**Kick-off memo: push-and-go floor toy in the shape of a quadcopter**

Our customer, a chain of toy shops, wants a floor toy that looks like a small drone with guarded propellers. It does not fly and has no battery. A child of three or older pushes it forward and lets go, and it runs on by itself while all four propellers turn. We plan for 200,000 a year.

The chain reopens the contract every year and wants a fresh look each season. The accent colours must therefore change without new tools, and they must not rub off.

What it has to do:

- Fit within 140 x 140 mm on the floor and 60 mm high, and weigh no more than 160 g.
- After a push that brings it to 1.5 m/s in about half a second, run at least 5 m on a smooth hard floor.
- Turn its propellers at 1,500 rpm or more at 1.5 m/s, so that they blur.
- Pass over a 3 mm door strip.
- Bear a child's hand leaning on it with 50 N, either on the body or spread over one propeller guard.
- Survive a push that is much too hard, and one pair of wheels being forced against the other.
- Do no harm to a finger that reaches a turning propeller, and take no harm from it.
- Survive drops from 850 mm and meet EN 71-1 for ages three and up.

It lives indoors among dust and hair, and nobody will ever oil it. It attaches to nothing else.

We are plastics moulders. Our tools open in a straight line, without side slides. Assembly is bench work with hand drivers and small presses, and we use no glue.

**Design reasoning**

### What the push and the hand ask

The run sets the energy. I estimate the rolling drag, gears included, at 0.25 N, so 5 m takes 1.25 J. A toy at the full 160 g holds only 0.5 × 0.16 × 1.5² = 0.18 J at 1.5 m/s and stops after 0.7 m. It needs a store.

The 50 N hand gives two cases. On the middle of the body it puts 12.5 N on each wheel. On one guard, whose centre is 35 mm from the middle with the wheels at 49 mm, it puts 50 × (35 + 49) / 98 = 43 N on the nearest wheel.

### Storing a forward push

A pull-back spring is compact, but it winds on a backward stroke and the brief asks for a forward push. A flywheel charges and drives in the same direction, so I take that.

Five steel discs, 24 mm across and 1 mm thick, weigh 17.7 g and have an inertia of 1.28e-6 kg m². Geared up 16.2 times on tyres of 16.5 mm radius, they act like 1.28e-6 × (16.2 / 0.0165)² = 1.23 kg. With a toy of 125 g that makes 1.5 J, or about 6 m.

Leaving out the last gear stage would save a gear, but at 5.8:1 the same discs act like 0.16 kg. Even a 160 g toy would then stop after about 1.4 m. The third stage stays.

### One row of gears from axle to axle

Reaching 1.5 m/s in half a second takes 1.23 × 3 = 3.7 N at the tyres. With a grip of 0.8, the driven wheels must carry 4.6 N. If all four drive, the hand presses with about 3.4 N; if only the rear pair drives, with 8 N. So all four drive.

The axles stand 66 mm apart. A row of 20, 34, 22, 34 and 20 teeth joins them, and both turn alike. The middle gear feeds the step-up train of 22:10, 29:10 and 28:10.

No clutch guards the row. If a hand puts 25 N on each axle and one is forced against the other, the grip gives 25 × 0.8 × 16.5 = 330 mN m, or 55 N on a tooth. The row is therefore module 0.6 and 4 mm wide with fully rounded roots. That still means 60 to 70 MPa, right at the yield of acetal. The fast stages carry less and are module 0.5.

The flywheel's radius of 12 mm exceeds its 9.7 mm distance from the last gear's pin. It therefore runs outside the right gearbox half, under its own cover, which also helps to keep grease off its clutch.

### Slipping where it must

The flywheel's pinion is loose on the spindle. A coil spring presses its flange against the first disc with about 7 N. At a friction of 0.2, the flange's rim (5.2 mm mean radius) and the spring's end together slip at about 9 mN m. That is some 9 N at the tyres, well above the 3.7 N of a normal push. A harder push slips and still charges the wheel.

Each propeller has the same spring, pressing its pinion on a 4 mm washer. It slips at 3 to 4 mN m, so a finger at the blade tip, 19.6 mm out, feels about 0.2 N.

### Propellers straight above the axles

Belts from a central shaft would need pulleys and tension at four corners. Instead I put each axle directly under two propellers. A 20-tooth crown gear on the axle turns a 10-tooth pinion on an upright shaft. At 1.5 m/s the wheels make 870 rpm and the propellers 1,740; a 1:1 pair would miss the target. The pinion is a plain spur gear, so the small up-and-down play of its shaft doesn't affect the mesh.

The tyres rise through the guard rings and pass about 5 mm under the blades.

### Guards that a child can see through

Each cage has 22 ribs, 1.5 mm wide and 1.7 mm deep, between a base ring and a top ring. Under 50 N a rib takes 2.3 N, 11.7 mm inward of its foot. The top ring keeps the rib tips from moving inward, which about halves the moment, to 13 N mm. On a section modulus of 0.43 mm³ that is 31 MPa, against some 60 for polycarbonate. Thicker ribs would bear more and hide the propeller.

A finger on a single rib decides the material. In ABS, which yields at some 40 MPa, the rib would give at about 20 N by my estimate. A child's finger can press that hard, and a snapped rib is sharp. So the cages are polycarbonate, which bends rather than snaps and yields at about 20 × 60 / 40 = 30 N. It costs more and needs a hotter tool.

Two ribs give way to screws, 165° apart. One cage, turned to suit, fits all four corners.

### Axles that carry, housings that locate

The axles are 2.5 mm hexagons, 103 mm long. Their gears slide on them and are located by their housings, so no mesh depends on how far a wheel was pressed on. Each crown gear's 4.7 mm journal runs in a block 2.9 mm long in the frame, 40 mm from the middle. With the hand on one guard it carries 50 × (35 + 40) / 80 = 47 N, or 47 / (4.7 × 2.9) = 3.4 MPa.

If the frame yields and a hand on the body bears on the gearbox, the axle bends over 41 mm: 12.5 × 41 = 510 N mm, or about 310 MPa, and twice that with the hand right over one axle. So the axles are bolt steel 23MnB4, to be hardened to class 10.9, which yields at some 900 MPa.

### Colour without paint

Paint rubs off. A separate orange insert lies under the black body, and its pads stand a little proud through the windows. The propellers are orange too. A new season needs only other pellets.

### Making the pieces

At 200,000 a year all plastic pieces are injection moulded: ABS for shells, propellers and hubs, polycarbonate for cages, acetal for gears, TPE for tyres. Straight-opening tools ask for a split at axle height between frame and lower cover, a gearbox split lengthwise, and draft on the walls, which are mostly 1.2 to 1.4 mm thick. The cage's tool halves meet on a dome through the middle of the ribs.

Shafts are cold headed from wire, the discs stamped and the springs coiled. Bought parts are four ISO 2338 pins of 2 x 14, four washers and nineteen 2 x 6 tapping screws. There are no cables.

### Putting it together

Spring, pinion and discs go on the spindle. Pins and gears go into the left gearbox half, greased, and the right half closes it with three screws. The flywheel follows dry, under its cover. Axles slide through, then crown gears, and the wheels, with their tyres already stretched on, are pressed on until they bottom.

Each propeller shaft gets its spring, pinion and riveted washer, goes up through its tower, and takes its propeller. The drive lies in the lower cover, the frame closes over it with four screws, the body, with the insert heat-staked into it, follows with two and the cages with eight.

Screws open the toy for repair. Wheels and propellers are pressed on for good.

### Check against the brief

- **Size:** met, 124.4 mm wide, about 123.5 long and 51.5 high.
- **Mass:** 125 g is planned, but the parts may add up to nearer 140; to be weighed.
- **Run of 5 m:** about 6 m on an estimated drag; to be tested. A run of 10 m would take a push to 1.9 m/s.
- **Propeller speed:** met, 1,740 rpm.
- **Door strip:** the belly clears it, with 3.6 mm less about 0.1 of play; the climb is to be tested.
- **Hand on body or guard:** the ribs and axles work out; the whole toy is to be tested. A polycarbonate rib loaded at a single point yields at about 30 N by my estimate, and a child may still press that hard. Before release single ribs are to be pressed until they give, and none may leave a sharp end.
- **Hard push:** the clutch slips; wear to be tested.
- **Axle forced against axle:** missed, with the teeth at their yield. Before release the row must become 6 mm wide, which lowers the 60 to 70 MPa to 4/6 of that, or 40 to 47, at the cost of longer pins and a gearbox 2 mm wider. At the axles the gearbox has only about 0.4 mm to the frame and 0.6 mm to the body on either side, and the cages hem the body in. Still to be worked out is how far cages and wheels must move outward, and how the frame, lower cover, body and axles follow; then the row is to be tested.
- **Fingers:** the top opening of 24.5 mm and the two missing ribs let a finger in, so safety rests on the clutch. About 0.2 N at the tip by calculation; to be tested. That force doesn't hurt the blade: 0.2 × 19.6 = 3.9 N mm on a section at least 3.8 mm wide and 1.6 thick is 2.4 MPa, against some 40 for ABS. A finger pressing down on a blade bypasses the clutch, and the blade's strength against it is still to be worked out.
- **Drop and EN 71-1:** to be tested, with the wheels' press fit, which I put at 85 N at the worst fit.
- **Dust:** gears are housed; hair round the axles is to be tested.
- **Never oiled:** not shown yet. The gears are greased at assembly, but the flywheel's spindle runs dry in its ABS cover at 870 × 16.2 = 14,100 rpm. Wear and heat there must be worked out and tested before release; if ABS doesn't last, the cover must be acetal.
- **Colours, straight tools, no glue:** met. The tyre's grooves, 0.8 mm deep inside and 0.35 in the tread, are undercuts, but TPE stretches enough to come off the tool.

The model doesn't have the wider row yet: its gears are still 4 mm wide, with the shorter pins and the narrower gearbox.

design.py (build123d, millimetres) builds the pieces and their assembly, and ends with product, the parts list, where each made piece names the folder of its shop programs. Its other words: bodies: what moves as one, the first standing still; joins: how the copies of a body hold; joints: a tree, each at 0 in the pose drawn; holds_by: the pair that keeps a setting, or hand, or load; couples: gears, screws, belts and cables; rolls: how it runs on the floor; springs: their two ends; order: each copy with the way it comes from, and how far; show: about six seconds of the product at work; set: formed after fitting; along: threaded on before the wire is fixed; carries: the load of its use; yearly: how many are made in a year; spec: the ratings, loads, sizes and flows of such a product. Part 1 of 2:

FILE: design.py
"""Push-and-go quadcopter toy: a flywheel drives four wheels, and the axles turn four caged propellers."""
import math
from functools import cache

from build123d import *


# ---- layout: x across, y from the pointed tail to the finned nose, z up from the floor
POD_X, POD_Y = 35, 33
AXLE_Z = 16.5
WALL, THIN_WALL = 1.4, 1.3
DRAFT = 1
PRESS = 0.03  # a seat is this much under its knurled shaft
RUN, SLIP = 0.15, 0.1  # play of a journal in its bearing, and of a gear that turns with its shaft
LEAD_IN = 0.3
LAND, PIN_DRAFT = 1.5, 0.6  # a long moulded bore is true over this length and opens beyond it
CORNERS = {"front right": (1, 1), "front left": (-1, 1), "rear right": (1, -1), "rear left": (-1, -1)}

# ---- tapping screws 2 x 6 for plastics
SCREW_D, SCREW_L, HEAD_D, HEAD_H = 2, 6, 3.8, 1.66
PILOT_D, CLEAR_D, BOSS_R, PILOT_DEPTH = 1.6, 2.3, 2.1, 5.4
WELL_R, WELL_BORE_R = 3.15, 2.1  # tubes that sink a screw head
PEG_D, PEG_L, PEG_HOLE_D = 2, 2.2, 2.1

# ---- cage
CAGE_Z, CAGE_RING_H, CAGE_R, CAGE_BORE_R = 28, 3.2, 26.1, 24.9
CAGE_TOP_R, CAGE_TOP_Z, CAGE_TOP_D = 13.2, 47, 1.9
RIB_D, RIB_STEP, RIB_LEAN, RIB_BEND = 1.5, 15, 4, 10.5
RIB_DEPTH = 1.7  # a rib is deeper than it is wide, to bear a leaning hand
LUG_ANGLES, LUG_CIRCLE_R, LUG_R, LUG_Z, LUG_TOP = (0, 165), 22.4, 2.8, 29.6, 31
RIB_BLEND, RIB_BLEND_T = [(13.4, 1.45), (13.9, 1.45), (14.25, 0.85), (15, 0.55)], 0.9  # rounds the corners between a rib and the top ring
MARK_ANGLES, MARK_D, MARK_TOP, MARK_DIMPLE = (105, 285), 2.2, 48.05, (1.3, 0.15)
CAGE_TURN = {"front right": 195, "front left": 180, "rear right": 0, "rear left": 15}

# ---- propeller
PROP_Z, PROP_HUB_D, PROP_HUB_TOP, PROP_CAP_D, PROP_TOP = 38.4, 6, 44.3, 3.8, 45
PROP_DIMPLE_D, PROP_DIMPLE_Z = 1.8, 44.9
BLADES, BLADE_T, BLADE_CAMBER_R, BLADE_CREST = 3, 1.6, 12, (-3.5, 42.6)
BLADE_EDGE = [(18.3, 2), (11, 3.1), (6.2, 4.1), (1, 1.3), (1, -2.5), (11, -2.3), (18.1, -1.8)]
BLADE_TIP = (19.6, 0.1)
PROP_TURN = {"front right": 78, "front left": -2, "rear right": 81, "rear left": -4}

# ---- wheel
TYRE_R, TYRE_X, TYRE_W, TYRE_SHOULDER = AXLE_Z, 44.2, 9.5, 1.5
GROOVES, GROOVE_PITCH, GROOVE_W, GROOVE_DEPTH = 4, 1.4, 0.5, 0.35
NOTCHES, NOTCH_W, NOTCH_L, NOTCH_DEPTH = 40, 0.8, 1.3, 1.1
TYRE_STRETCH = 0.2
RIM_R, RIM_X, BEAD_W, BEAD_H = 13.8, (43.2, 53.4), 1.6, 0.8
HUB_BOSS_R, HUB_BOSS_X = 3, 42
HUB_POCKET = 0.4  # clears the scar of the crown gear's gate
HUB_WEB_X, HUB_RIBS, HUB_RIB_T, HUB_CAP_R = (50.4, 51.7), 5, 1, 3.2

# ---- axle: a hexagon bar on whose knurled ends the wheels bottom. Its gears slide on it, run on their own hubs and are located by their housings
AXLE_AF, AXLE_CORNERS_D, AXLE_L, AXLE_POINT = 2.5, 2.9, 103, 0.4
HEX_LAND = 8
AXLE_END_D, AXLE_CONE_L, WHEEL_KNURL_L = 2.3, 0.6, 7.5  # the ends are round and thin enough for their knurls to pass through the gears
AXLE_HUB_R, JOURNAL_D, AXLE_ROOM_D = 2.75, 4.7, 3.7
AXLE_GEAR_X, AXLE_GEAR_GROOVE = 8, (3.9, 1.6)  # the ends of its journals; outer radius and depth of its coring

# ---- gears
ROW_MODULE, FINE_MODULE, PRESSURE_ANGLE, THINNING = 0.6, 0.5, 20, 0.05  # the row from axle to axle is coarser than the fast stages
ADDENDUM, DEDENDUM, ROOT_ROUND = 1.1, 1.45, 0.5  # in modules
AXLE_TEETH, IDLER_TEETH, MIDDLE_TEETH, FIRST_TEETH, STEP_TEETH, PINION_TEETH, CROWN_TEETH = 20, 34, 22, 29, 28, 10, 20
PINION_SHIFT, PINION_ADDENDUM = 0.4, 1.34
ROW_X, FIRST_X, STEP_X = (-4.8, -0.8), (0.3, 2.4), (3.2, 4.8)  # the three planes of the train, further apart than the gears can float and rock
GEAR_X = (ROW_X[0], STEP_X[1])
PIN_HUB_X = (ROW_X[0], 4)  # the hub of a gear on a pin reaches from boss to boss, so that it can't rock into the next plane
STEP_RECESS_R = 2.5  # the boss of the step-up gear's pin reaches into its wheel
GEAR_HUB_R, IDLER_HUB_R, GEAR_FLOAT, GEAR_WEB, IDLER_RIM = 1.95, 2.2, 0.2, 1.4, 1.8
PIN_D, PIN_L, PIN_X, PIN_SEAT_D, PIN_FLOAT = 2, 14, -7.7, 2.05, 0.3  # ISO 2338 dowel pin; the seats take the longest and hold the shortest
STUB_D, STUB_PLAY = 5.5, 0.15

# ---- crown gear: its outer journal carries the wheel, and it floats between two faces of its own pod
CROWN_ROOT = 3.45  # root and tips are measured from the propeller shaft
CROWN_TOOTH = [(4.9, 2.25, 0.3, 0.98), (5.6, 2.25, 0.2, 1.5), (6.4, 2.4, 0.2, 1.7)]  # radius, tip, width at the tip and at the root
CROWN_WEB, CROWN_FLOAT, CROWN_END_X = 1.2, 0.15, 41.75
BULKHEAD_X, BEARING_X, BEARING_W = (25.7, 27.2), 38.6, 7.4
COVER_EASE, COVER_PEG_HOLE_D = 0.2, 2.2  # the lower cover's share of each bearing stands back by more than its pegs let it shift, so that it can't pinch

# ---- friction clutches: a spring presses a loose pinion with 7 N against a face of its shaft
# The flywheel slips steadily at 8.6 mN m, which is 140 mN m at the axle or a push of 8.5 N; a propeller slips at about 3 mN m.
SHAFT_D, SEAT_D, SPRING_COLLAR_D, SPRING_COLLAR_T, SPRING_ROOM_D = 2, 1.7, 3, 0.6, 3.5
SPRING_WIRE, SPRING_D, SPRING_COILS, SPRING_FREE_L, SPRING_L = 0.4, 3, 5, 6.4, 4
CLUTCH_FACE_R, CLUTCH_FLANGE_T, CLUTCH_RELIEF = (4.6, 5.7), 0.9, 0.2  # the dry ring with which the pinion bears on the flywheel
SHAFT_TOP, SHAFT_FLOAT = 43.3, 0.3
PROP_PINION_Z, PROP_PINION_TOP = (21, 23.5), 26
WASHER_D, WASHER_BORE, WASHER_T = 4, 1.7, 0.3  # ISO 7089 M1.6
TAIL_D, TAIL_HEAD_D, TAIL_HEAD_H = 1.6, 2.4, 0.45  # the end of a propeller shaft is riveted over its washer

# ---- flywheel
DISC_D, DISC_T, DISCS, DISC_X = 24, 1, 5, 8.2
SPINDLE_D, SPINDLE_X = 1.5, (-5, 15.7)

# ---- shaft centres (y, z)
FLYWHEEL_Z, STEP_ANGLE = 20, 50
MIDDLE_CENTRES = ROW_MODULE * ((MIDDLE_TEETH + PINION_TEETH) / 2 + PINION_SHIFT)
FIRST_CENTRES = FINE_MODULE * ((FIRST_TEETH + PINION_TEETH) / 2 + PINION_SHIFT)
STEP_CENTRES = FINE_MODULE * ((STEP_TEETH + PINION_TEETH) / 2 + PINION_SHIFT)
FIRST_ANGLE = STEP_ANGLE + math.degrees(math.acos((MIDDLE_CENTRES ** 2 + STEP_CENTRES ** 2 - FIRST_CENTRES ** 2) / (2 * MIDDLE_CENTRES * STEP_CENTRES)))
IDLER_SHARE = (IDLER_TEETH + MIDDLE_TEETH) / (2 * IDLER_TEETH + MIDDLE_TEETH + AXLE_TEETH)  # of the way from the flywheel to an axle


def polar(r, angle, about=(0, 0)):
    return (about[0] + r * math.cos(math.radians(angle)), about[1] + r * math.sin(math.radians(angle)))


def slope(angle):
    return math.tan(math.radians(angle))


AXLES_AT = [(-POD_Y, AXLE_Z), (POD_Y, AXLE_Z)]
IDLERS_AT = [(way * POD_Y * IDLER_SHARE, FLYWHEEL_Z + (AXLE_Z - FLYWHEEL_Z) * IDLER_SHARE) for way in (-1, 1)]
FLYWHEEL_AT = (0, FLYWHEEL_Z)
FIRST_AT = polar(MIDDLE_CENTRES, FIRST_ANGLE, FLYWHEEL_AT)
STEP_AT = polar(STEP_CENTRES, STEP_ANGLE, FLYWHEEL_AT)
PINS_AT = [*IDLERS_AT, FIRST_AT, STEP_AT]

# ---- gearbox
BOX_X, TIP_ROOM, FLYWHEEL_ROOM_R = 6.6, 0.4, 12.6
BOX_FLOOR = BOX_X - THIN_WALL
SLEEVE_R, SLEEVE_X, SLEEVE_SEAT_R = 3.45, 14, 3.6
PIP_R, PIP_FLOOR = 2.1, 0.9  # closes a pin's seat
THRUST_R, AXLE_THRUST_R, GATE_RELIEF_D = 2.9, 3.4, 4
BOX_SCREWS_AT = [(-29.3, 26), (29.3, 26), (0, 8.9)]
BOX_PEGS_AT = [(-28, 8.6), (28, 8.6)]
BOX_WEBS_AT, BOX_WEB_R = [(side * y, z) for y, z in ((28.3, 23.8), (27.2, 10.2)) for side in (-1, 1)], 1.6  # fill the notches behind the lugs
LOBE_ROUND = 3.6  # the highest lobe is rounded off under the insert
IDLER_STOPS_AT, IDLER_STOP_R = [polar(4.7, angle, FLYWHEEL_AT) for angle in (205, 325)], 0.95  # keep the middle idler on its stub
CAP_SCREWS_AT = [polar(16.5, angle, FLYWHEEL_AT) for angle in (150, 330)]
CAP_X, CAP_WALL, CAP_LUG_R, CAP_BOSS_X, SPIGOT_H, SPIGOT_T = 14.9, 1.2, 2.4, 16.8, 0.5, 1

# ---- frame
DECK_Z = 18
RING_R, RING_BORE_R, RING_Z, RIM_H, RIM_PLAY = 27.2, 23.7, 24.6, 0.8, 0.15
RING_GROOVE_R, RING_GROOVE_Z = (24.9, 26), 26.7
DECK_FLARE = 3
WAIST = [(23.8, -12.8), (24.1, -6.8), (24.7, -6.6), (25.6, 2), (25.6, 12.2)]  # with a step where the fin begins
DECK_OUTLINE = [(6.9, -60.4), (9.3, -56.6), (14.1, -42.6), (12.8, -38), (16.4, -29), (18, -18), *WAIST,
                (23, 15), (22.6, 22), (16.5, 29), (13.8, 38), (13.9, 42.5), (12.4, 56.4), (7.1, 56.4), (7, 51)]
DECK_OPENING = [(3.5, -48.4), (7, -41.8), (7, -24), (9, -20), (15, -13.8), (17.3, -3), (17.3, 3), (15, 13.8), (9, 20), (7, 24),
                (7, 41.8), (3.5, 48.4)]
WAIST_RIB = [(9.6, -28), (12, -20), (15.7, -13), (17.5, -3), (17.5, 3), (15.7, 13), (12, 20), (9.6, 28)]  # joins the front rings to the rear ones
WAIST_RIB_T, WAIST_RIB_H = 1.4, 8
DECK_SLOTS_AT, DECK_SLOT = [(20.3, 17.5), (18.6, 21.7)], (3.2, 2.2)
ARM_TUBE_R, ARM_BORE_R, ARM_X, COLLAR_R, COLLAR_X = 4, 2.65, 7, 4.8, 20
ARM_PIP_X, ARM_PIP_R, ARM_PIP_HOLE_D, ARM_PIP_Z = 14, 1.6, 1.3, (21.3, 22.2)
POD_R, POD_FLAT, POD_ROUND, POD_TOP_Z = 10, 6.5, 4.4, 25.9
TOWER = [(4.6, 25), (4.5, 27.2), (3.3, 27.2), (3.1, 30), (2.7, 30.4), (2.3, PROP_Z - 0.2)]
TOWER_FOOT_R, TOWER_FOOT_Z = 3, 24  # the boss in which the pinion's hub runs
POD_BOSS_Y, POD_BOSS_R, POD_BOSS_TOP = 9.7, 2.6, 23
SPOKE_R, SPOKE_W, SPOKE_H = 12.5, 3.3, 3.3
STRUT_ENDS, STRUT_W, STRUT_H = ((0.5, 16.6), (15.2, 19)), 1.7, 2.2

# ---- lower cover: y, keel z, floor x, floor z, chine x, chine z, rim x
BELLY = [(-61, 12.5, 3, 12.7, 4.8, 14.2, 5.2), (-50, 7.5, 6, 7.8, 10, 12, 10.8), (-40, 4.4, 8, 4.7, 11.2, 8.5, 12),
         (-28, 3.6, 9.5, 3.7, 13.2, 7.5, 14), (-17, 3.6, 13, 3.7, 16.8, 7.5, 17.6), (-7, 3.6, 18, 3.7, 23.4, 8.5, 24.1),
         (5, 3.6, 18.5, 3.7, 24.2, 8.5, 25), (17, 3.6, 13, 3.7, 16.6, 7.5, 17.4), (28, 3.6, 9.5, 3.7, 13.2, 7.5, 14),
         (40, 4.4, 8, 4.7, 12, 8.5, 13), (54, 8.5, 6, 8.8, 10.5, 12.5, 11.5)]
BELLY_ENDS = (-59.8, 50.8)
CUP_WELL_Z, CUP_FLOOR_Z = 13.5, 8
BODY_SCREWS_AT = [(0, -45, 23.5), (0, 45, 31.5)]  # x, y and the z at which boss and well meet

# ---- body: y, crown z, shoulder x, shoulder z, chine x, chine z, foot x
HULL = [(-66, 21.2, 4.8, 19, 8, 17.2, 12), (-58, 25.1, 6.3, 22.9, 10, 20.6, 15), (-50, 28.6, 8.4, 26.3, 12.5, 23.6, 18),
        (-41, 32.4, 7.2, 30.3, 12, 26.5, 19), (-32, 35.9, 7, 33.8, 12.5, 29.5, 20), (-24, 38.5, 10, 35.6, 16, 30.5, 23),
        (-16, 41, 15.5, 35.6, 21, 30.5, 27), (-8, 42.2, 19, 35.2, 24, 30.2, 30), (0, 42.6, 19.2, 35.4, 24.5, 30.5, 31),
        (10, 43, 16.8, 36.6, 23, 30.5, 30), (20, 42.7, 11.5, 38, 18, 31, 25), (30, 41.6, 9.5, 37.3, 14.5, 31, 21),
        (40, 39.2, 9, 34.6, 13, 29, 19), (48, 34, 9, 30, 12.8, 24.5, 18), (56, 26, 9, 23, 12.5, 19, 17)]
HULL_FOOT_Z = 12
# y, crown z, edge x, edge z, foot x
CANOPY = [(-20, 51.4, 7.5, 50.2, 13.8), (-5, 50.9, 6.9, 49.8, 12.9), (2, 50.5, 6.2, 49.6, 12), (12, 49.1, 4.8, 48.4, 10.2),
          (24, 47.1, 3, 46.7, 8), (36, 44.8, 1, 44.6, 5.6), (44, 43.2, 0.6, 43.1, 4.4)]
CANOPY_FOOT_Z, CANOPY_NOSE, CANOPY_NOSE_ANGLE = 34, (35.6, 44.8), 55
SHIELD_TIP, SHIELD_RISE, SHIELD_FALL = (-16.3, 41.2), 39, 49  # angles of the shield's two facets, along and across
# y, crown z, shoulder x, shoulder z, foot x
BULB = [(37, 39.4, 1.2, 38.2, 2.6), (42, 40.2, 2, 38.6, 3.6), (46, 38.8, 2.9, 36.8, 5), (49.6, 35.2, 3.2, 33.2, 5.4), (54, 28, 2.8, 26.4, 4.8)]
BULB_FOOT_Z = 19
# y, inner x, crest width, crest z, outer x at the level of the cage
FIN = [(-8, 24.6, 1.4, 29, 27), (-3, 22.6, 1.5, 33, 27), (2, 19.4, 1.6, 37.3, 27.5), (6, 16.7, 1.6, 40.3, 26.2), (10, 14.2, 1.5, 42.5, 23),
       (15, 11.8, 1.3, 44.3, 18.5), (20, 9.7, 1.25, 45.5, 15), (25, 8.1, 1.2, 46.4, 13), (33, 6.8, 1.1, 47.4, 11.8),
       (41, 6.8, 1.2, 48.2, 12), (50, 7.3, 1.8, 48.8, 13), (58, 8.3, 2.8, 46.6, 12.4)]
FIN_HOLLOW_W = 1
BODY_OUTLINE = [(4.6, -64), (9.3, -56.6), (14.1, -42.6), *WAIST, (13.9, 42.5), (12.4, 56.4)]
BODY_TOP, SCALLOP_R, NOSE_Y, NOSE_R = 53, 26.3, 40.2, 12.2
TAIL_NOTCH = [(0, -63.5), (3.9, -60.6), (4.2, -63.2), (7, -63.2), (7, -66)]
NOSE_RIB_ANGLES, NOSE_RIB_R, NOSE_RIB_TOP = (64, 82, 98, 116), 0.6, 24
RAIL_H, PLATE_H, GILL_DEPTH = 1.2, 0.6, 0.4
GILLS = [[(12.9, 2.2), (13.8, 8.6), (12.4, 11.4), (11.3, 6.6)], [(8.2, 17), (9, 20.1), (7.6, 23.6), (7.1, 21.5)]]
RAIL = [(4.4, -11.3), (5.5, -9.8), (5.7, -30), (6.4, -39), (8.2, -50), (5.3, -65), (4.4, -65)]
DELTA = [(5, -13.6), (12.3, -6.3), (12.7, -21), (17, -21), (17, -7.4), (13.6, -0.9), (9.5, 10.5), (8.1, 15.3), (5.1, 27), (3.3, 36)]
CHEVRONS = [[(0, -25.2), (3.2, -21.7), (3.2, -26.9), (0, -30.3)], [(0, -42), (3.2, -38.4), (3.2, -43.7), (0, -46.9)],
            [(0, -55.4), (3.2, -52.4), (3.2, -57.6), (0, -61.2)]]
SPINE_WINDOWS = [[(0, -24.2), (4.1, -19.6), (4.1, -11.3), (9.1, -4.4), (5.5, 0.7), (0, -4.9)],
                 [(0, -41), (4.1, -36.2), (4.1, -27.2), (0, -31.4)], [(0, -54.4), (4.1, -50.8), (4.1, -44), (0, -48)]]
SIDE_WINDOWS = [[(16.7, -5.7), (16.7, 4.4), (14.7, 7.5), (14.1, -0.6)], [(10.1, 10.7), (11.3, 15), (9.9, 18), (8.6, 15.3)],
                [(6.9, 23.8), (7, 28.2), (5.6, 29.8), (5.8, 26.2)], [(4.3, 35.8), (5.9, 37.2), (5.9, 40.2), (4.3, 38.8)]]
SLOTS, SLOT_W = [(7.8, -20.8, -12), (11, -16.6, -8.5)], 1.6  # x, from y, to y
DROP = [(3.2, 1.7), (11.8, 0.5)]  # y and radius at both ends of the canopy's window
DROP_BULGE = [(3.2, 49.8, 1.7), (11.8, 48.8, 0.8)]  # y, z and radius at both ends of the rounded pad in it

# ---- insert but for its pads
INSERT_GAP, INSERT_T, PAD_PROUD, PAD_PLAY, PAD_WALL = 0.1, 1.2, 0.25, 0.15, 1.1
INSERT_OUTLINE = [(4.6, -55.6), (5.6, -50), (9, -30), (17.3, -12), (17.3, 6), (9, 30), (6.6, 42.4), (3.6, 42.4), (2.6, 39)]
INSERT_HOOD = (15.2, 48.5)
STUDS_AT = [(-27.8, 34.4), (22, 39.6)]  # y and the z of the seat
STUD_D, STUD_HOLE_D, STUD_SEAT_R, STUD_HEAD_D, STUD_HEAD_H, STUD_POCKET_R, STUD_BOSS_R = 2, 2.2, 1.7, 3.4, 0.9, 2, 3.1


# ================================================================ shapes that several pieces use

def both_sides(half):
    """A right-hand half outline, closed by its mirror image."""
    return [*half, *[(-x, y) for x, y in reversed(half) if x]]


def mitre(before, point, after):
    """The way that a corner moves when both its sides move one unit to the left."""
    a, b = (Vector(point) - Vector(before)).normalized(), (Vector(after) - Vector(point)).normalized()
    return Vector(-a.Y - b.Y, a.X + b.X) / (1 + a.dot(b))


def outline(points, inset=0.0, z=0.0, arcs=()):
    """A closed outline moved inward; the points numbered in arcs are the middles of arcs."""
    ring = list(zip(points[-1:] + points[:-1], points, points[1:] + points[:1]))
    way = math.copysign(1, sum(p[0] * q[1] - p[1] * q[0] for _, p, q in ring))
    moved = [Vector(*p, z) + mitre(o, p, q) * inset * way for o, p, q in ring]
    edges = []
    for k, point in enumerate(moved):
        after = (k + 1) % len(moved)
        if k in arcs:
            edges.append(Edge.make_three_point_arc(moved[k - 1], point, moved[after]))
        elif after not in arcs:
            edges.append(Edge.make_line(point, moved[after]))
    return Wire(edges)


def drafted(points, z0, z1, inset=0.0, draft=DRAFT, arcs=()):
    """A prism that narrows from z0 toward z1."""
    return Solid.make_loft([outline(points, inset, z0, arcs), outline(points, inset + abs(z1 - z0) * slope(draft), z1, arcs)], ruled=True)


def oblong(x0, x1, y0, y1):
    return [(x0, y0), (x1, y0), (x1, y1), (x0, y1)]


def post(at, r, z0, z1, draft=DRAFT):
    """A round boss or hole of radius r at z0, which narrows toward z1."""
    base = Plane((*at, z0), x_dir=(1, 0, 0), z_dir=(0, 0, z1 - z0))
    height = abs(z1 - z0)
    return Solid.make_cone(r, r - height * slope(draft), height, base) if draft else Solid.make_cylinder(r, height, base)


def bore(at, d, z0, z1):
    return post(at, d / 2, z0, z1, 0)


def long_bore(at, d, z0, z1):
    """A bore that is true from z0 over its land, and opens from there toward z1 to free the mould's pin."""
    land = z0 + math.copysign(LAND, z1 - z0)
    return bore(at, d, z0, land) + post(at, d / 2, land, z1, -PIN_DRAFT)


def pilot(at, mouth, way):
    """The hole for a tapping screw, which is true to size at half its depth."""
    return post(at, (PILOT_D + PILOT_DEPTH * slope(PIN_DRAFT)) / 2, mouth, mouth + way * PILOT_DEPTH, PIN_DRAFT)


def along_axle(y, r, x0, x1):
    return Solid.make_cylinder(r, x1 - x0, Plane((x0, y, AXLE_Z), x_dir=(0, 0, -1), z_dir=(1, 0, 0)))


def slab(z0, z1, reach=90):
    return Solid.make_box(2 * reach, 2 * reach, z1 - z0, Plane((-reach, -reach, z0)))


def turned(profile):
    """A solid of revolution about z from (radius, z) corners."""
    with BuildPart() as part:
        with BuildSketch(Plane.XZ):
            with BuildLine():
                Polyline(*profile, close=True)
            make_face()
        revolve(axis=Axis.Z)
    return part.part


def eased(rows, step):
    """Rows at even steps of y, on curves that pass through the given rows and never overshoot them."""
    rates = [[(v - u) / (b[0] - a[0]) for u, v in zip(a, b)] for a, b in zip(rows, rows[1:])]
    leans = [rates[0], *([2 * p * q / (p + q) if p * q > 0 else 0 for p, q in zip(a, b)] for a, b in zip(rates, rates[1:])), rates[-1]]
    count, out = round((rows[-1][0] - rows[0][0]) / step), []
    for i in range(count + 1):
        y = rows[0][0] + (rows[-1][0] - rows[0][0]) * i / count
        k = max(j for j in range(len(rows) - 1) if rows[j][0] <= y)
        h = rows[k + 1][0] - rows[k][0]
        t = (y - rows[k][0]) / h
        out.append([(1 + 2 * t) * (1 - t) ** 2 * a + t * (1 - t) ** 2 * h * p + t * t * (3 - 2 * t) * b + t * t * (t - 1) * h * q
                    for a, b, p, q in zip(rows[k], rows[k + 1], leans[k], leans[k + 1])])
    return out


def ridge(rows, foot_z, depth=0.0, step=5, curved=None):
    """A symmetric body lofted along y, or the room depth under its skin. A row is y, crown z, pairs of x and z, foot x.
    curved: "flank" runs a curve from the shoulder to the foot, "arch" one curve over all."""
    rows = eased(rows, step)
    halves = [[(0, r[1]), *zip(r[2:-1:2], r[3:-1:2]), (r[-1], foot_z)] for r in rows]
    way = 1 if foot_z > rows[0][1] else -1
    wires = []
    for k, half in enumerate(halves):
        lo, hi = max(k - 1, 0), min(k + 1, len(rows) - 1)
        chain = [(-half[1][0], half[1][1]), *half, tuple(2 * a - b for a, b in zip(half[-1], half[-2]))]
        points = []
        for i, corner in enumerate(half):
            inward = mitre(*chain[i:i + 3]) * way
            rate = (Vector(halves[hi][i]) - Vector(halves[lo][i])).dot(inward.normalized()) / (rows[hi][0] - rows[lo][0])
            moved = Vector(corner) + inward * depth * math.hypot(1, rate)
            points.append(Vector(max(moved.X, 0.3 * i) if i else 0, rows[k][0], moved.Y))
        right, left = points, [Vector(-p.X, p.Y, p.Z) for p in points]
        if curved == "arch":
            edges = [Edge.make_spline(left[:0:-1] + right, parameters=[0, 3, 4, 5, 8])]
        elif curved == "flank":
            edges = [Edge.make_spline(left[:0:-1], parameters=[0, 2, 3]), Edge.make_line(left[1], left[0]),
                     Edge.make_line(right[0], right[1]), Edge.make_spline(right[1:], parameters=[0, 1, 3])]
        else:
            run = left[:0:-1] + right
            edges = [Edge.make_line(a, b) for a, b in zip(run, run[1:])]
        wires.append(Wire([*edges, Edge.make_line(right[-1], left[-1])]))
    return Solid.make_loft(wires)


def beyond(origin, normal, size=160):
    """All that lies on the far side of a plane."""
    plane = Plane(origin, z_dir=normal)
    return Solid.make_box(size, size, size / 2, plane.shift_origin(plane.from_local_coords((-size / 2, -size / 2, 0))))


def pods():
    return [(sx * POD_X, sy * POD_Y) for sx, sy in CORNERS.values()]


# ================================================================ body and insert

@cache
def hull(depth=0.0):
    return ridge(HULL, HULL_FOOT_Z, depth, curved="flank")


@cache
def canopy(depth=0.0, nose=CANOPY_NOSE):
    """The raised cabin: two shield facets close it behind, one slanted facet in front."""
    facets = [((0, *SHIELD_TIP), Vector(side * slope(SHIELD_FALL), -slope(SHIELD_RISE), 1)) for side in (1, -1)]
    facets.append(((0, *nose), Vector(0, slope(CANOPY_NOSE_ANGLE), 1)))
    with BuildPart() as part:
        add(ridge(CANOPY, CANOPY_FOOT_Z, depth, step=8))
        for origin, normal in facets:
            add(beyond(Vector(origin) - normal.normalized() * depth, normal), mode=Mode.SUBTRACT)
    return part.part


@cache
def fin(depth=0.0):
    """The right-hand fin, or the hollow in it."""
    rows = eased(FIN, 4)
    wires = []
    for k, (y, inner, crest, top, outer) in enumerate(rows):
        a, b = rows[max(k - 1, 0)], rows[min(k + 1, len(rows) - 1)]
        skew = math.hypot(1, (b[1] - a[1]) / (b[0] - a[0]))
        flare = (outer - inner - crest) / max(top - CAGE_Z, 6)
        left, right, z = inner + depth * skew, inner + crest - depth * math.hypot(skew, flare), top
        if depth:
            drop = min((FIN_HOLLOW_W - right + left) / (flare + slope(DRAFT)), top - DECK_Z)
            left, z = left - drop * slope(DRAFT), top - drop
            right = left + FIN_HOLLOW_W
        fall = z - HULL_FOOT_Z
        wires.append(Wire.make_polygon([(left - fall * slope(DRAFT) * skew, y, HULL_FOOT_Z), (left, y, z), (right, y, z),
                                        (right + fall * flare, y, HULL_FOOT_Z)]))
    return Solid.make_loft(wires)


@cache
def body_plan(depth=0.0):
    """The body seen from above, with a scallop round each pod."""
    points = both_sides(BODY_OUTLINE)
    low = DECK_Z - (2 if depth else 0)
    with BuildPart() as part:
        add(drafted(points, low, BODY_TOP, depth, arcs=(1, len(points) - 2)))
        for at in pods():
            add(post(at, SCALLOP_R + depth - 3 * slope(DRAFT), DECK_Z - 3, BODY_TOP + 1, -DRAFT), mode=Mode.SUBTRACT)
        if depth:
            add(beyond((0, TAIL_NOTCH[1][1] + depth, DECK_Z), (0, -1, slope(DRAFT))), mode=Mode.SUBTRACT)
    return part.part


@cache
def body_form(depth=0.0):
    """Hull, canopy, nose bulb and fins as one solid, or the room depth under their skin."""
    with BuildPart() as nose:
        add(beyond((0, NOSE_Y + 4, DECK_Z), (0, 1, 0)))
        add(post((0, NOSE_Y), NOSE_R - depth + (DECK_Z - 5) * slope(DRAFT), 5, BODY_TOP), mode=Mode.SUBTRACT)
    with BuildPart() as part:
        add(hull(depth))
        add(canopy(depth))
        add(ridge(BULB, BULB_FOOT_Z, depth, step=3, curved="arch"))
        add(nose.part, mode=Mode.SUBTRACT)
        add([fin(depth), fin(depth).mirror(Plane.YZ)])
    return part.part


def raised(outlines, height):
    """Plates that stand proud of the hull."""
    with BuildPart() as part:
        add([drafted(points, DECK_Z + 1, BODY_TOP, draft=0) for points in outlines])
        add(hull().moved(Location((0, 0, height))), mode=Mode.INTERSECT)
    return part.part


def sunk(outlines, depth):
    """Panels that lie under the hull, on both sides."""
    with BuildPart() as part:
        add([drafted([(side * x, y) for x, y in points], DECK_Z + 1, BODY_TOP, draft=0) for points in outlines for side in (1, -1)])
        add(hull().moved(Location((0, 0, -depth))), mode=Mode.SUBTRACT)
    return part.part


def spine_windows(inset):
    return [drafted(both_sides(half), DECK_Z - 1, BODY_TOP, inset, 0) for half in SPINE_WINDOWS]


def windows(inset=0.0):
    """The openings through which the insert shows."""
    with BuildPart() as part:
        with BuildSketch(Plane.XY.offset(DECK_Z - 1)):
            add([Face(outline(points, inset)) for points in SIDE_WINDOWS])
            for x, y0, y1 in SLOTS:
                with Locations((x, (y0 + y1) / 2)):
                    SlotOverall(y1 - y0 - 2 * inset, SLOT_W - 2 * inset, rotation=90)
            mirror(about=Plane.YZ)
            (y0, r0), (y1, r1) = [(y, r - inset) for y, r in DROP]
            lean = math.degrees(math.asin((r0 - r1) / (y1 - y0)))
            with BuildLine():
                wide = ThreePointArc(polar(r0, 180 - lean, (0, y0)), (0, y0 - r0), polar(r0, lean, (0, y0)))
                tip = ThreePointArc(polar(r1, lean, (0, y1)), (0, y1 + r1), polar(r1, 180 - lean, (0, y1)))
                Line(wide @ 1, tip @ 0)
                Line(tip @ 1, wide @ 0)
            make_face()
        extrude(amount=BODY_TOP - DECK_Z + 1, dir=(0, 0, 1))
        add(spine_windows(inset))
    return part.part


@cache
def body_room(depth=WALL):
    with BuildPart() as part:
        add(body_form(depth))
        add(body_plan(depth), mode=Mode.INTERSECT)
    return part.part


def make_body(staked=True):
    """The upper shell. Unstaked, its two studs stand as they are moulded."""
    with BuildPart() as room:
        add(body_room())
        add(windows())
        for x, y, z in BODY_SCREWS_AT:
            add(post((x, y), BOSS_R, z, BODY_TOP, -PIN_DRAFT), mode=Mode.SUBTRACT)
        for y, z in STUDS_AT:
            add(post((0, y), STUD_SEAT_R, z, BODY_TOP, -DRAFT), mode=Mode.SUBTRACT)
    with BuildPart() as part:
        add(body_form())
        add(raised([both_sides(DELTA), *map(both_sides, CHEVRONS)], PLATE_H))
        add(raised([RAIL, [(-x, y) for x, y in RAIL]], RAIL_H))
        add(body_plan(), mode=Mode.INTERSECT)
        add(drafted(both_sides(TAIL_NOTCH), DECK_Z - 1, CAGE_Z, draft=-DRAFT), mode=Mode.SUBTRACT)
        add(sunk(GILLS, GILL_DEPTH), mode=Mode.SUBTRACT)
        add([post(polar(NOSE_R - 0.2, angle, (0, NOSE_Y)), NOSE_RIB_R, DECK_Z, NOSE_RIB_TOP) for angle in NOSE_RIB_ANGLES])
        add(room.part, mode=Mode.SUBTRACT)
        # the skirt steps over the axle tubes of the frame
        add([along_axle(y, COLLAR_R + 0.15, -POD_X, POD_X) for y, _ in AXLES_AT], mode=Mode.SUBTRACT)
        add([pilot((x, y), z, 1) for x, y, z in BODY_SCREWS_AT], mode=Mode.SUBTRACT)
        for y, z in STUDS_AT:
            under = z - THIN_WALL
            if staked:
                add([bore((0, y), STUD_D, z, under), bore((0, y), STUD_HEAD_D, under, under - STUD_HEAD_H)])
            else:
                add(bore((0, y), STUD_D, z, under - STUD_HEAD_H * (STUD_HEAD_D / STUD_D) ** 2))
    return part.part


@cache
def lining(depth):
    """What lies depth under the hull and under the rear of the canopy."""
    with BuildPart() as part:
        add(hull(depth))
        add(canopy(depth, (INSERT_HOOD[0] + 2, INSERT_HOOD[1])))
    return part.part


def drop_bulge():
    """The teardrop on the canopy: a cone with a round end."""
    (y0, z0, r0), (y1, z1, r1) = DROP_BULGE
    length = math.hypot(y1 - y0, z1 - z0)
    with BuildPart() as part:
        with BuildSketch(Plane.XZ):
            with BuildLine():
                flank = Polyline((0, -r0), (0, length + r1), (r1, length), (r0, 0))
                RadiusArc(flank @ 1, flank @ 0, r0)
            make_face()
        revolve(axis=Axis.Z)
    return part.part.moved(Location(Plane((0, y0, z0), x_dir=(0, z1 - z0, y0 - y1), z_dir=(0, y1 - y0, z1 - z0))))


def make_insert():
    """A sheet under the body whose pads fill the windows."""
    top = WALL + INSERT_GAP
    with BuildPart() as pads:
        add([lining(0.0).moved(Location((0, 0, PAD_PROUD))), drop_bulge()])
        add(windows(PAD_PLAY), mode=Mode.INTERSECT)
    with BuildPart() as cores:
        add(lining(WALL - PAD_PROUD))
        add(spine_windows(PAD_PLAY + PAD_WALL), mode=Mode.INTERSECT)
    with BuildPart() as part:
        add(lining(top))
        add(drafted(both_sides(INSERT_OUTLINE), DECK_Z, BODY_TOP, draft=0), mode=Mode.INTERSECT)
        add([post(at, SCALLOP_R + WALL + 0.55, DECK_Z - 1, BODY_TOP, 0) for at in pods()], mode=Mode.SUBTRACT)
        add(pads.part)
        add(lining(top + INSERT_T), mode=Mode.SUBTRACT)
        add(cores.part, mode=Mode.SUBTRACT)
        for y, z in STUDS_AT:
            add(post((0, y), STUD_BOSS_R, z - THIN_WALL, z + 3, -DRAFT) & lining(top + INSERT_T / 2))
            add([post((0, y), STUD_POCKET_R, z, z + 4, -DRAFT), bore((0, y), STUD_HOLE_D, z - 2, z)], mode=Mode.SUBTRACT)
        add(post(BODY_SCREWS_AT[0][:2], BOSS_R + 0.25, DECK_Z, BODY_TOP, 0), mode=Mode.SUBTRACT)
    return part.part


# ================================================================ frame and lower cover

def deck(z0, z1, inset=0.0, draft=-DECK_FLARE):
    """The deck's outline, true at the top of the deck."""
    points = [*DECK_OUTLINE, (0, NOSE_Y + NOSE_R), *[(-x, y) for x, y in reversed(DECK_OUTLINE)]]
    return drafted(points, z0, z1, inset + (z0 - DECK_Z) * slope(draft), draft, arcs=(1, len(DECK_OUTLINE), len(points) - 2))


def pod_shell(top, depth=0.0):
    """The gear housing under a propeller, or the room in it; its flat side faces the wheel."""
    way = 1 if top else -1
    rim, end = AXLE_Z - way * bool(depth), (POD_TOP_Z if top else CUP_FLOOR_Z) - way * depth
    with BuildPart() as part:
        add(post((0, 0), POD_R - depth, rim, end, 2 * DRAFT))
        fillet(part.edges().group_by(Axis.Z)[-1 if top else 0], POD_ROUND - depth)
        add(beyond((POD_FLAT - depth, 0, AXLE_Z), (1, 0, way * slope(DRAFT))), mode=Mode.SUBTRACT)
    return part.part.moved(Location((POD_X, 0, 0)))


def dish_z(r):
    """The underside of the spokes, which climb from the housing to the ring."""
    return AXLE_Z + (RING_Z - AXLE_Z) * min(max((r - SPOKE_R) / (RING_BORE_R - SPOKE_R), 0), 1)


def bar(start, end, width, height):
    """A spoke or strut with a ridged top, between two points of the dish."""
    across = Vector(start[1] - end[1], end[0] - start[0], 0).normalized()
    section = [(-0.5, 0), (0.5, 0), (0.5, 0.6), (0.25, 1), (-0.25, 1), (-0.5, 0.6)]
    first, last = [Vector(*p, dish_z(math.hypot(*p))) for p in (start, end)]
    face = Face(Wire.make_polygon([first + across * u * width + Vector(0, 0, v * height) for u, v in section]))
    return Solid.extrude(face, last - first)


def cage_screws_at(side):
    """The two screws of a right-hand cage; side is 1 in front and -1 behind."""
    return [polar(LUG_CIRCLE_R, -side * angle, (POD_X, side * POD_Y)) for angle in LUG_ANGLES]


def frame_corner(side):
    """Ring, spokes, housing, tower and axle tube of one right-hand pod."""
    y = side * POD_Y
    centre = Location((POD_X, y, 0))
    lean, rim = slope(DRAFT), CAGE_R + RIM_PLAY
    low = AXLE_Z + 0.5
    with BuildPart() as under_span:
        add(slab(AXLE_Z, RING_Z))
        add(deck(AXLE_Z - 1, BODY_TOP), mode=Mode.SUBTRACT)
    with BuildPart() as in_body:
        add(deck(AXLE_Z - 1, CAGE_Z + 3, -RIM_PLAY))
        add(post((POD_X, y), CAGE_R + 0.05, AXLE_Z - 2, CAGE_Z + 4, PIN_DRAFT), mode=Mode.SUBTRACT)
    with BuildPart() as groove:
        add(turned([(RING_GROOVE_R[0], RING_Z), (RING_GROOVE_R[1], RING_Z), (RING_GROOVE_R[1] - 0.04, RING_GROOVE_Z),
                    (RING_GROOVE_R[0] + 0.04, RING_GROOVE_Z)]).moved(centre))
        add(deck(RING_Z - 1, CAGE_Z, -WALL), mode=Mode.SUBTRACT)
    with BuildPart() as part:
        add(turned([(RING_BORE_R - (RING_Z - low) * lean, low), (RING_R + (RING_Z - low) * lean, low),
                    (RING_R - (CAGE_Z + RIM_H - RING_Z) * lean, CAGE_Z + RIM_H), (rim + 0.02, CAGE_Z + RIM_H), (rim, CAGE_Z),
                    (RING_BORE_R + (CAGE_Z - RING_Z) * lean, CAGE_Z)]).moved(centre))
        add([under_span.part, in_body.part], mode=Mode.SUBTRACT)
        add([pod_shell(True).moved(Location((0, y, 0))), turned([(0, TOWER[0][1]), *TOWER, (0, TOWER[-1][1])]).moved(centre)])
        add([along_axle(y, ARM_TUBE_R, COLLAR_X, POD_X - POD_FLAT), along_axle(y, COLLAR_R, ARM_X - 1, COLLAR_X)])
        add(slab(0, AXLE_Z), mode=Mode.SUBTRACT)
        add(post((ARM_PIP_X, y), ARM_PIP_R, AXLE_Z + 3, ARM_PIP_Z[1]))
        add(bore((ARM_PIP_X, y), ARM_PIP_HOLE_D, ARM_PIP_Z[0] + 0.1, ARM_PIP_Z[1]), mode=Mode.SUBTRACT)
        for way in (1, -1):
            add(post((POD_X, y + way * POD_BOSS_Y), POD_BOSS_R, AXLE_Z, POD_BOSS_TOP))
            add(bar((0, way * (SPOKE_R - 1)), (0, way * (RING_BORE_R + 0.8)), SPOKE_W, SPOKE_H).moved(centre))
            add(bar(*[(u, way * v) for u, v in STRUT_ENDS], STRUT_W, STRUT_H).moved(centre))
        outer, inner = cage_screws_at(side)
        add([post(outer, BOSS_R, LUG_Z, RING_Z, -DRAFT), post(inner, BOSS_R, LUG_Z, low, -DRAFT)])
        add(groove.part, mode=Mode.SUBTRACT)
    return part.part


def pod_room(top, y):
    """The room in a housing and its axle tube, less the bosses, the wheel's bearing block and the bulkhead behind the crown gear."""
    r, z0, z1 = (POD_BOSS_R, AXLE_Z - 2, POD_TOP_Z) if top else (WELL_R, AXLE_Z + 2, CUP_FLOOR_Z)
    ease = 0 if top else COVER_EASE
    blocks = [oblong(BEARING_X + ease, POD_X + POD_R, y - BEARING_W / 2, y + BEARING_W / 2), oblong(POD_X - POD_R, BULKHEAD_X[1] - ease, y - POD_R, y + POD_R)]
    with BuildPart() as part:
        add(pod_shell(top, THIN_WALL).moved(Location((0, y, 0))))
        add([post((POD_X, y + way * POD_BOSS_Y), r - 0.1, z0, z1, -DRAFT) for way in (1, -1)], mode=Mode.SUBTRACT)
        add([drafted(points, z0, z1, 2 * slope(PIN_DRAFT), -PIN_DRAFT) for points in blocks], mode=Mode.SUBTRACT)
        if top:
            add(post((POD_X, y), TOWER_FOOT_R, TOWER_FOOT_Z, POD_TOP_Z, -DRAFT), mode=Mode.SUBTRACT)
        add([along_axle(y, SLEEVE_SEAT_R, ARM_X - 2, SLEEVE_X + 0.4), along_axle(y, ARM_BORE_R, SLEEVE_X, BULKHEAD_X[0]),
             along_axle(y, AXLE_ROOM_D / 2, SLEEVE_X, POD_X), along_axle(y, (JOURNAL_D + RUN) / 2 + ease, POD_X, POD_X + POD_R)])
    return part.part


def tower_bore(at):
    """From below: the bearing of the pinion's hub, the room for spring and collar, and the shaft's bearing."""
    step, ceiling = PROP_PINION_TOP + SHAFT_FLOAT + 0.2, PROP_PINION_TOP + SPRING_L + SPRING_COLLAR_T + SHAFT_FLOAT
    return [bore(at, 2 * GEAR_HUB_R + RUN, TOWER_FOOT_Z, step), post(at, SPRING_ROOM_D / 2, step, ceiling, PIN_DRAFT),
            long_bore(at, SHAFT_D + RUN, TOWER[-1][1], ceiling)]


def make_frame():
    """The deck with four guard rings, and the upper halves of the axle tubes and gear housings."""
    with BuildPart() as part:
        add([frame_corner(1), frame_corner(-1)])
        add(drafted([*WAIST_RIB, *[(x + WAIST_RIB_T, y) for x, y in reversed(WAIST_RIB)]], AXLE_Z, AXLE_Z - WAIST_RIB_H))
        mirror(about=Plane.YZ)
        add(deck(AXLE_Z, DECK_Z, draft=0))
        add(drafted(both_sides(DECK_OPENING), AXLE_Z - 1, RING_Z, draft=-DRAFT), mode=Mode.SUBTRACT)
        with BuildPart(mode=Mode.PRIVATE) as holes:
            with BuildSketch(Plane.XY.offset(AXLE_Z)):
                with Locations(*DECK_SLOTS_AT):
                    SlotOverall(*DECK_SLOT)
            extrude(amount=DECK_Z - AXLE_Z)
            for side in (1, -1):
                y = side * POD_Y
                add([pod_room(True, y), *tower_bore((POD_X, y))])
                add(post((POD_X, y + side * POD_BOSS_Y), PILOT_D / 2, DECK_Z, POD_TOP_Z, -DRAFT))
                add(pilot((POD_X, y - side * POD_BOSS_Y), AXLE_Z, 1))
                add([pilot(at, LUG_Z, -1) for at in cage_screws_at(side)])
                add(post(cage_screws_at(side)[1], CLEAR_D / 2, AXLE_Z, LUG_Z - PILOT_DEPTH))
        add([holes.part, holes.part.mirror(Plane.YZ)], mode=Mode.SUBTRACT)
        for x, y in pods():
            add(turned([(0, AXLE_Z), (PEG_D / 2, AXLE_Z), (PEG_D / 2, AXLE_Z - PEG_L + 0.4), (PEG_D / 2 - 0.3, AXLE_Z - PEG_L),
                        (0, AXLE_Z - PEG_L)]).moved(Location((x, y + math.copysign(POD_BOSS_Y, y), 0))))
    return part.part


@cache
def belly(depth=0.0):
    with BuildPart() as part:
        add(ridge(BELLY, AXLE_Z + 3, depth))
        for y, way in zip(BELLY_ENDS, (-1, 1)):
            add(beyond((0, y - way * depth, AXLE_Z), (0, way, -slope(3 * DRAFT))), mode=Mode.SUBTRACT)
    return part.part


def make_lower_cover():
    """The tub round the gearbox, with the lower halves of the axle tubes and gear housings."""
    with BuildPart() as arms:
        for y, _ in AXLES_AT:
            add([pod_shell(False).moved(Location((0, y, 0))), along_axle(y, ARM_TUBE_R, COLLAR_X, POD_X - POD_FLAT),
                 along_axle(y, COLLAR_R, ARM_X, COLLAR_X)])
            add([post((POD_X, y + way * POD_BOSS_Y), WELL_R, AXLE_Z, CUP_WELL_Z) for way in (1, -1)])
    with BuildPart() as holes:
        for side in (1, -1):
            y = side * POD_Y
            add(pod_room(False, y))
            for way, d in ((side, COVER_PEG_HOLE_D), (-side, CLEAR_D)):
                at = (POD_X, y + way * POD_BOSS_Y)
                add([post(at, WELL_BORE_R - 0.1, AXLE_Z - THIN_WALL, CUP_FLOOR_Z - 1, -DRAFT), bore(at, d, CUP_WELL_Z, AXLE_Z)])
    with BuildPart() as wells:
        add([post((x, y), WELL_R, z, 0, -PIN_DRAFT) for x, y, z in BODY_SCREWS_AT])
        add(slab(0, AXLE_Z - 1) - belly(THIN_WALL / 2), mode=Mode.SUBTRACT)
    with BuildPart() as part:
        add([belly(), arms.part, arms.part.mirror(Plane.YZ)])
        add([slab(AXLE_Z, BODY_TOP), belly(THIN_WALL)], mode=Mode.SUBTRACT)
        add(wells.part)
        add([holes.part, holes.part.mirror(Plane.YZ)], mode=Mode.SUBTRACT)
        for x, y, z in BODY_SCREWS_AT:
            add([post((x, y), WELL_BORE_R, z - THIN_WALL, 0, -PIN_DRAFT), bore((x, y), CLEAR_D, z - 2, z)], mode=Mode.SUBTRACT)
    return part.part


# ================================================================ cage and propeller

def rib_path():
    """The centre line of a rib in the xz plane: nearly upright from the base ring, then an arc to the top ring."""
    lean = math.radians(RIB_LEAN)
    up, inward = Vector(-math.sin(lean), 0, math.cos(lean)), Vector(-math.cos(lean), 0, -math.sin(lean))
    foot, top = Vector(CAGE_BORE_R, 0, CAGE_Z), Vector(CAGE_TOP_R, 0, CAGE_TOP_Z)
    rest = top - foot - inward * RIB_BEND
    knee = foot + up * (rest.dot(up) - math.sqrt(RIB_BEND ** 2 - rest.dot(inward) ** 2))
    return [Edge.make_line(foot - up, knee), Edge.make_tangent_arc(knee, up, top)]


def lug_outline():
    return [(CAGE_BORE_R + 0.5, LUG_R + 0.6), (LUG_CIRCLE_R, LUG_R), (LUG_CIRCLE_R - LUG_R, 0), (LUG_CIRCLE_R, -LUG_R), (CAGE_BORE_R + 0.5, -LUG_R - 0.6)]


def make_cage():
    ring_top = CAGE_Z + CAGE_RING_H
    with BuildPart() as rib:
        path = Wire(rib_path())
        with BuildSketch(Plane(path @ 0, x_dir=Vector(0, 1, 0).cross(path % 0), z_dir=path % 0)):
            Ellipse(RIB_DEPTH / 2, RIB_D / 2)
        sweep(path=path)
        split(bisect_by=Plane.XY.offset(CAGE_Z))
    corners = [*RIB_BLEND, *[(x, -y) for x, y in reversed(RIB_BLEND)]]
    blend = drafted(corners, CAGE_TOP_Z - RIB_BLEND_T / 2, CAGE_TOP_Z + RIB_BLEND_T / 2, draft=0, arcs=(2, 5))
    with BuildPart() as part:
        add(turned([(CAGE_BORE_R, CAGE_Z), (CAGE_R, CAGE_Z), (CAGE_R - 0.05, ring_top - 0.3), (CAGE_R - 0.35, ring_top),
                    (CAGE_BORE_R - CAGE_RING_H * slope(RIB_LEAN), ring_top)]).rotate(Axis.Z, RIB_STEP / 2))
        with Locations((0, 0, CAGE_TOP_Z)):
            Torus(CAGE_TOP_R, CAGE_TOP_D / 2)
        for feature in (rib.part, blend):
            add([feature.rotate(Axis.Z, angle) for angle in range(0, 360, RIB_STEP) if angle not in LUG_ANGLES])
        add([post(polar(CAGE_TOP_R, angle), MARK_D / 2, CAGE_TOP_Z - 0.2, MARK_TOP, 3) for angle in MARK_ANGLES])
        add([bore(polar(CAGE_TOP_R, angle), MARK_DIMPLE[0], MARK_TOP, MARK_TOP - MARK_DIMPLE[1]) for angle in MARK_ANGLES], mode=Mode.SUBTRACT)
        for angle in LUG_ANGLES:
            add(drafted(lug_outline(), LUG_Z, LUG_TOP, draft=0, arcs=(2,)).rotate(Axis.Z, angle))
            add(bore(polar(LUG_CIRCLE_R, angle), CLEAR_D, CAGE_Z, ring_top), mode=Mode.SUBTRACT)
    return part.part


def camber(depth):
    """A cylinder along the blade: its top is the blade's upper face, or the level depth under it."""
    y, z = BLADE_CREST
    return Solid.make_cylinder(BLADE_CAMBER_R - depth, 25, Plane((-1, y, z - BLADE_CAMBER_R), x_dir=(0, 0, -1), z_dir=(1, 0, 0)))


def blade_plan(z0, z1, inset=0.0, draft=0):
    return drafted([*BLADE_EDGE, BLADE_TIP], z0, z1, inset, draft, arcs=(len(BLADE_EDGE),))

def make_propeller():
    r = PROP_HUB_D / 2
    with BuildPart() as blade:
        add(camber(0))
        add(camber(BLADE_T), mode=Mode.SUBTRACT)
        add(blade_plan(PROP_Z - 1, PROP_TOP), mode=Mode.INTERSECT)
    with BuildPart() as part:
        with BuildSketch(Plane.XZ):
            with BuildLine():
                Polyline((PROP_CAP_D / 4, PROP_TOP), (0, PROP_TOP), (0, PROP_Z), (r - 0.06, PROP_Z), (r, BLADE_CREST[1] - 1), (r - 0.04, PROP_HUB_TOP - 0.6))
                RadiusArc((r - 0.04, PROP_HUB_TOP - 0.6), (r - 0.6, PROP_HUB_TOP), -0.65)
                Line((r - 0.6, PROP_HUB_TOP), (PROP_CAP_D / 2, PROP_HUB_TOP))
                TangentArc((PROP_CAP_D / 4, PROP_TOP), (PROP_CAP_D / 2, PROP_HUB_TOP), tangent=(1, 0))
            make_face()
        revolve(axis=Axis.Z)
        with PolarLocations(0, BLADES):
            add(blade.part)
        add(bore((0, 0), PROP_DIMPLE_D, PROP_DIMPLE_Z, PROP_TOP), mode=Mode.SUBTRACT)
        add(round_hole(SEAT_D - PRESS, PROP_Z, SHAFT_TOP), mode=Mode.SUBTRACT)  # it bottoms on the end of its shaft
    return part.part


# ================================================================ wheels and shafts

def round_hole(d, mouth, end):
    """A seat with a lead-in at its mouth."""
    return turned([(0, mouth), (d / 2 + 0.2, mouth), (d / 2, mouth + math.copysign(LEAD_IN, end - mouth)), (d / 2, end), (0, end)])


def hex_hole(af, mouth, end, land):
    """A seat for the axle with a lead-in at its mouth. It is true over the land at its end, and opens toward the mouth."""
    way = math.copysign(1, end - mouth)
    throat = mouth + way * LEAD_IN
    wide = af + 2 * slope(PIN_DRAFT) * (abs(end - throat) - land)
    sections = [(wide + LEAD_IN, mouth), (wide, throat), (af, end - way * land), (af, end)]
    return Solid.make_loft([Wire.make_polygon([(*polar(a / math.sqrt(3), 60 * k), z) for k in range(6)]) for a, z in sections], ruled=True)


def stepped(lengths, point=0.2):
    """The (radius, z) outline of a pointed shaft from rows of diameter, from and to."""
    corners = [(d / 2, z) for d, *span in lengths for z in span]
    (r0, z0), (r1, z1) = corners[0], corners[-1]
    return [(0, z0), (r0 - point, z0), (r0, z0 + point), *corners[1:-1], (r1, z1 - point), (r1 - point, z1), (0, z1)]


def spring_seat(start, collar, end):
    """The rows of a shaft from start, a diameter and a place, over the spring's collar to end."""
    return [(*start, collar), (SPRING_COLLAR_D, collar, collar + SPRING_COLLAR_T), (SHAFT_D, collar + SPRING_COLLAR_T, end)]


def propeller_shaft_outline(riveted=True):
    """The washer stops at a shoulder that sets the spring's length. The propeller's seat is thinner than the journal, so that its knurl passes through the tower."""
    shoulder, under = PROP_PINION_Z[0], PROP_PINION_Z[0] - WASHER_T
    if riveted:
        tail = [(TAIL_HEAD_D, under - TAIL_HEAD_H, under), (TAIL_D, under, shoulder)]
    else:
        tail = [(TAIL_D, under - TAIL_HEAD_H * (TAIL_HEAD_D / TAIL_D) ** 2, shoulder)]
    return stepped([*tail, *spring_seat((SHAFT_D, shoulder), PROP_PINION_TOP + SPRING_L, TOWER[-1][1]), (SEAT_D, PROP_Z, SHAFT_TOP)])


def spindle_outline():
    """The discs pass over the thin journal onto their knurl, and stop at a shoulder that sets the spring's length."""
    last = DISC_X + DISCS * DISC_T
    return stepped([*spring_seat((SPINDLE_D, SPINDLE_X[0]), STEP_X[0] - SPRING_L - SPRING_COLLAR_T, DISC_X), (SEAT_D, DISC_X, last),
                    (SPINDLE_D, last + LEAD_IN, SPINDLE_X[1])])


def axle_outline():
    """The hexagon reaches through both crown gears, and runs out in a cone inside each wheel hub."""
    neck, end = HUB_BOSS_X + AXLE_CONE_L, AXLE_L / 2
    return stepped([(AXLE_END_D, -end, -neck), (AXLE_CORNERS_D, -HUB_BOSS_X, HUB_BOSS_X), (AXLE_END_D, neck, end)], AXLE_POINT)


def make_axle():
    with BuildPart() as part:
        with BuildSketch():
            RegularPolygon(AXLE_AF / 2, 6, major_radius=False)
        extrude(amount=AXLE_L / 2, both=True)
        add(turned(axle_outline()), mode=Mode.INTERSECT)
    return part.part


def make_propeller_shaft(riveted=True):
    return turned(propeller_shaft_outline(riveted))


def make_spindle():
    return turned(spindle_outline())


def bead(r):
    """The rib of the rim, or its groove in the tyre."""
    mid = TYRE_X + TYRE_W / 2
    return [(r, mid - BEAD_W / 2 - 0.3), (r + BEAD_H, mid - BEAD_W / 2), (r + BEAD_H, mid + BEAD_W / 2), (r, mid + BEAD_W / 2 + 0.3)]


def make_wheel_hub():
    (x0, x1), (web0, web1) = RIM_X, HUB_WEB_X
    inner, lean = RIM_R - THIN_WALL, 0.08
    with BuildPart() as part:
        add(turned([(0, HUB_BOSS_X), (HUB_BOSS_R - lean, HUB_BOSS_X), (HUB_BOSS_R + lean, web0), (inner - 2 * lean, web0), (inner, x0),
                    (RIM_R - lean - 0.3, x0), (RIM_R - lean, x0 + 0.4), *bead(RIM_R), (RIM_R - lean, x1 - 0.4), (RIM_R - lean - 0.3, x1), (inner, x1),
                    (inner - 0.6, web1), (HUB_CAP_R, web1), (HUB_CAP_R - 0.6, x1), (0, x1)]))
        with PolarLocations(0, HUB_RIBS):
            add(drafted(oblong(HUB_BOSS_R - 0.8, inner + 0.4, -HUB_RIB_T / 2 - 0.03, HUB_RIB_T / 2 + 0.03), web0, web0 - 3.5))
            add(drafted(oblong(HUB_CAP_R - 1.2, inner + 0.6, -HUB_RIB_T, HUB_RIB_T), web1, web1 + 0.6, draft=20))
        mouth = HUB_BOSS_X + HUB_POCKET
        add([bore((0, 0), GATE_RELIEF_D, HUB_BOSS_X, mouth), round_hole(AXLE_END_D - PRESS, mouth, AXLE_L / 2)], mode=Mode.SUBTRACT)
    return part.part


def make_tyre():
    x0, x1, inner = TYRE_X, TYRE_X + TYRE_W, RIM_R - TYRE_STRETCH
    with BuildPart() as part:
        with BuildSketch(Plane.XZ) as section:
            with BuildLine():
                Polyline((inner, x0), *bead(inner), (inner, x1), (TYRE_R, x1), (TYRE_R, x0), close=True)
            make_face()
            fillet(section.vertices().group_by(Axis.X)[-1], TYRE_SHOULDER)
            with Locations((TYRE_R, (x0 + x1) / 2)):
                with GridLocations(0, GROOVE_PITCH, 1, GROOVES):
                    Rectangle(2 * GROOVE_DEPTH, GROOVE_W, mode=Mode.SUBTRACT)
        revolve(axis=Axis.Z)
        with Locations((0, 0, x0), (0, 0, x1)):
            with PolarLocations(TYRE_R, NOTCHES, start_angle=180 / NOTCHES):
                Box(2 * NOTCH_DEPTH, NOTCH_W, 2 * NOTCH_L, mode=Mode.SUBTRACT)
    return part.part


# ================================================================ gears; their z is the toy's x

def tip_r(teeth, module):
    return module * (teeth / 2 + (PINION_ADDENDUM if teeth == PINION_TEETH else ADDENDUM))


def toothed(teeth, module, z0, z1):
    """Involute spur teeth with fully rounded roots, the first on +x."""
    shift, angle = (PINION_SHIFT if teeth == PINION_TEETH else 0), math.radians(PRESSURE_ANGLE)
    pitch = module * teeth / 2
    base, root, tip = pitch * math.cos(angle), pitch - module * (DEDENDUM - shift), tip_r(teeth, module)
    thickness = module * (math.pi / 2 + 2 * shift * math.tan(angle)) - THINNING

    def half(r):
        roll = math.acos(min(base / r, 1))
        return math.degrees(thickness / 2 / pitch + math.tan(angle) - angle - math.tan(roll) + roll)

    foot = root + module * ROOT_ROUND
    radii = [foot + (tip - foot) * t for t in (0, 0.15, 0.3, 0.5, 0.75, 1)]
    edges = []
    for k in range(teeth):
        mid, step = 360 * k / teeth, 360 / teeth
        edges += [Edge.make_spline([Vector(polar(r, mid + way * half(r))) for r in radii]) for way in (-1, 1)]
        edges.append(Edge.make_three_point_arc(*[polar(tip, mid + way * half(tip)) for way in (-1, 0, 1)]))
        edges.append(Edge.make_three_point_arc(polar(foot, mid + half(foot)), polar(root, mid + step / 2), polar(foot, mid + step - half(foot))))
    return Solid.extrude(Face(Wire(edges)), (0, 0, z1 - z0)).moved(Location((0, 0, z0)))
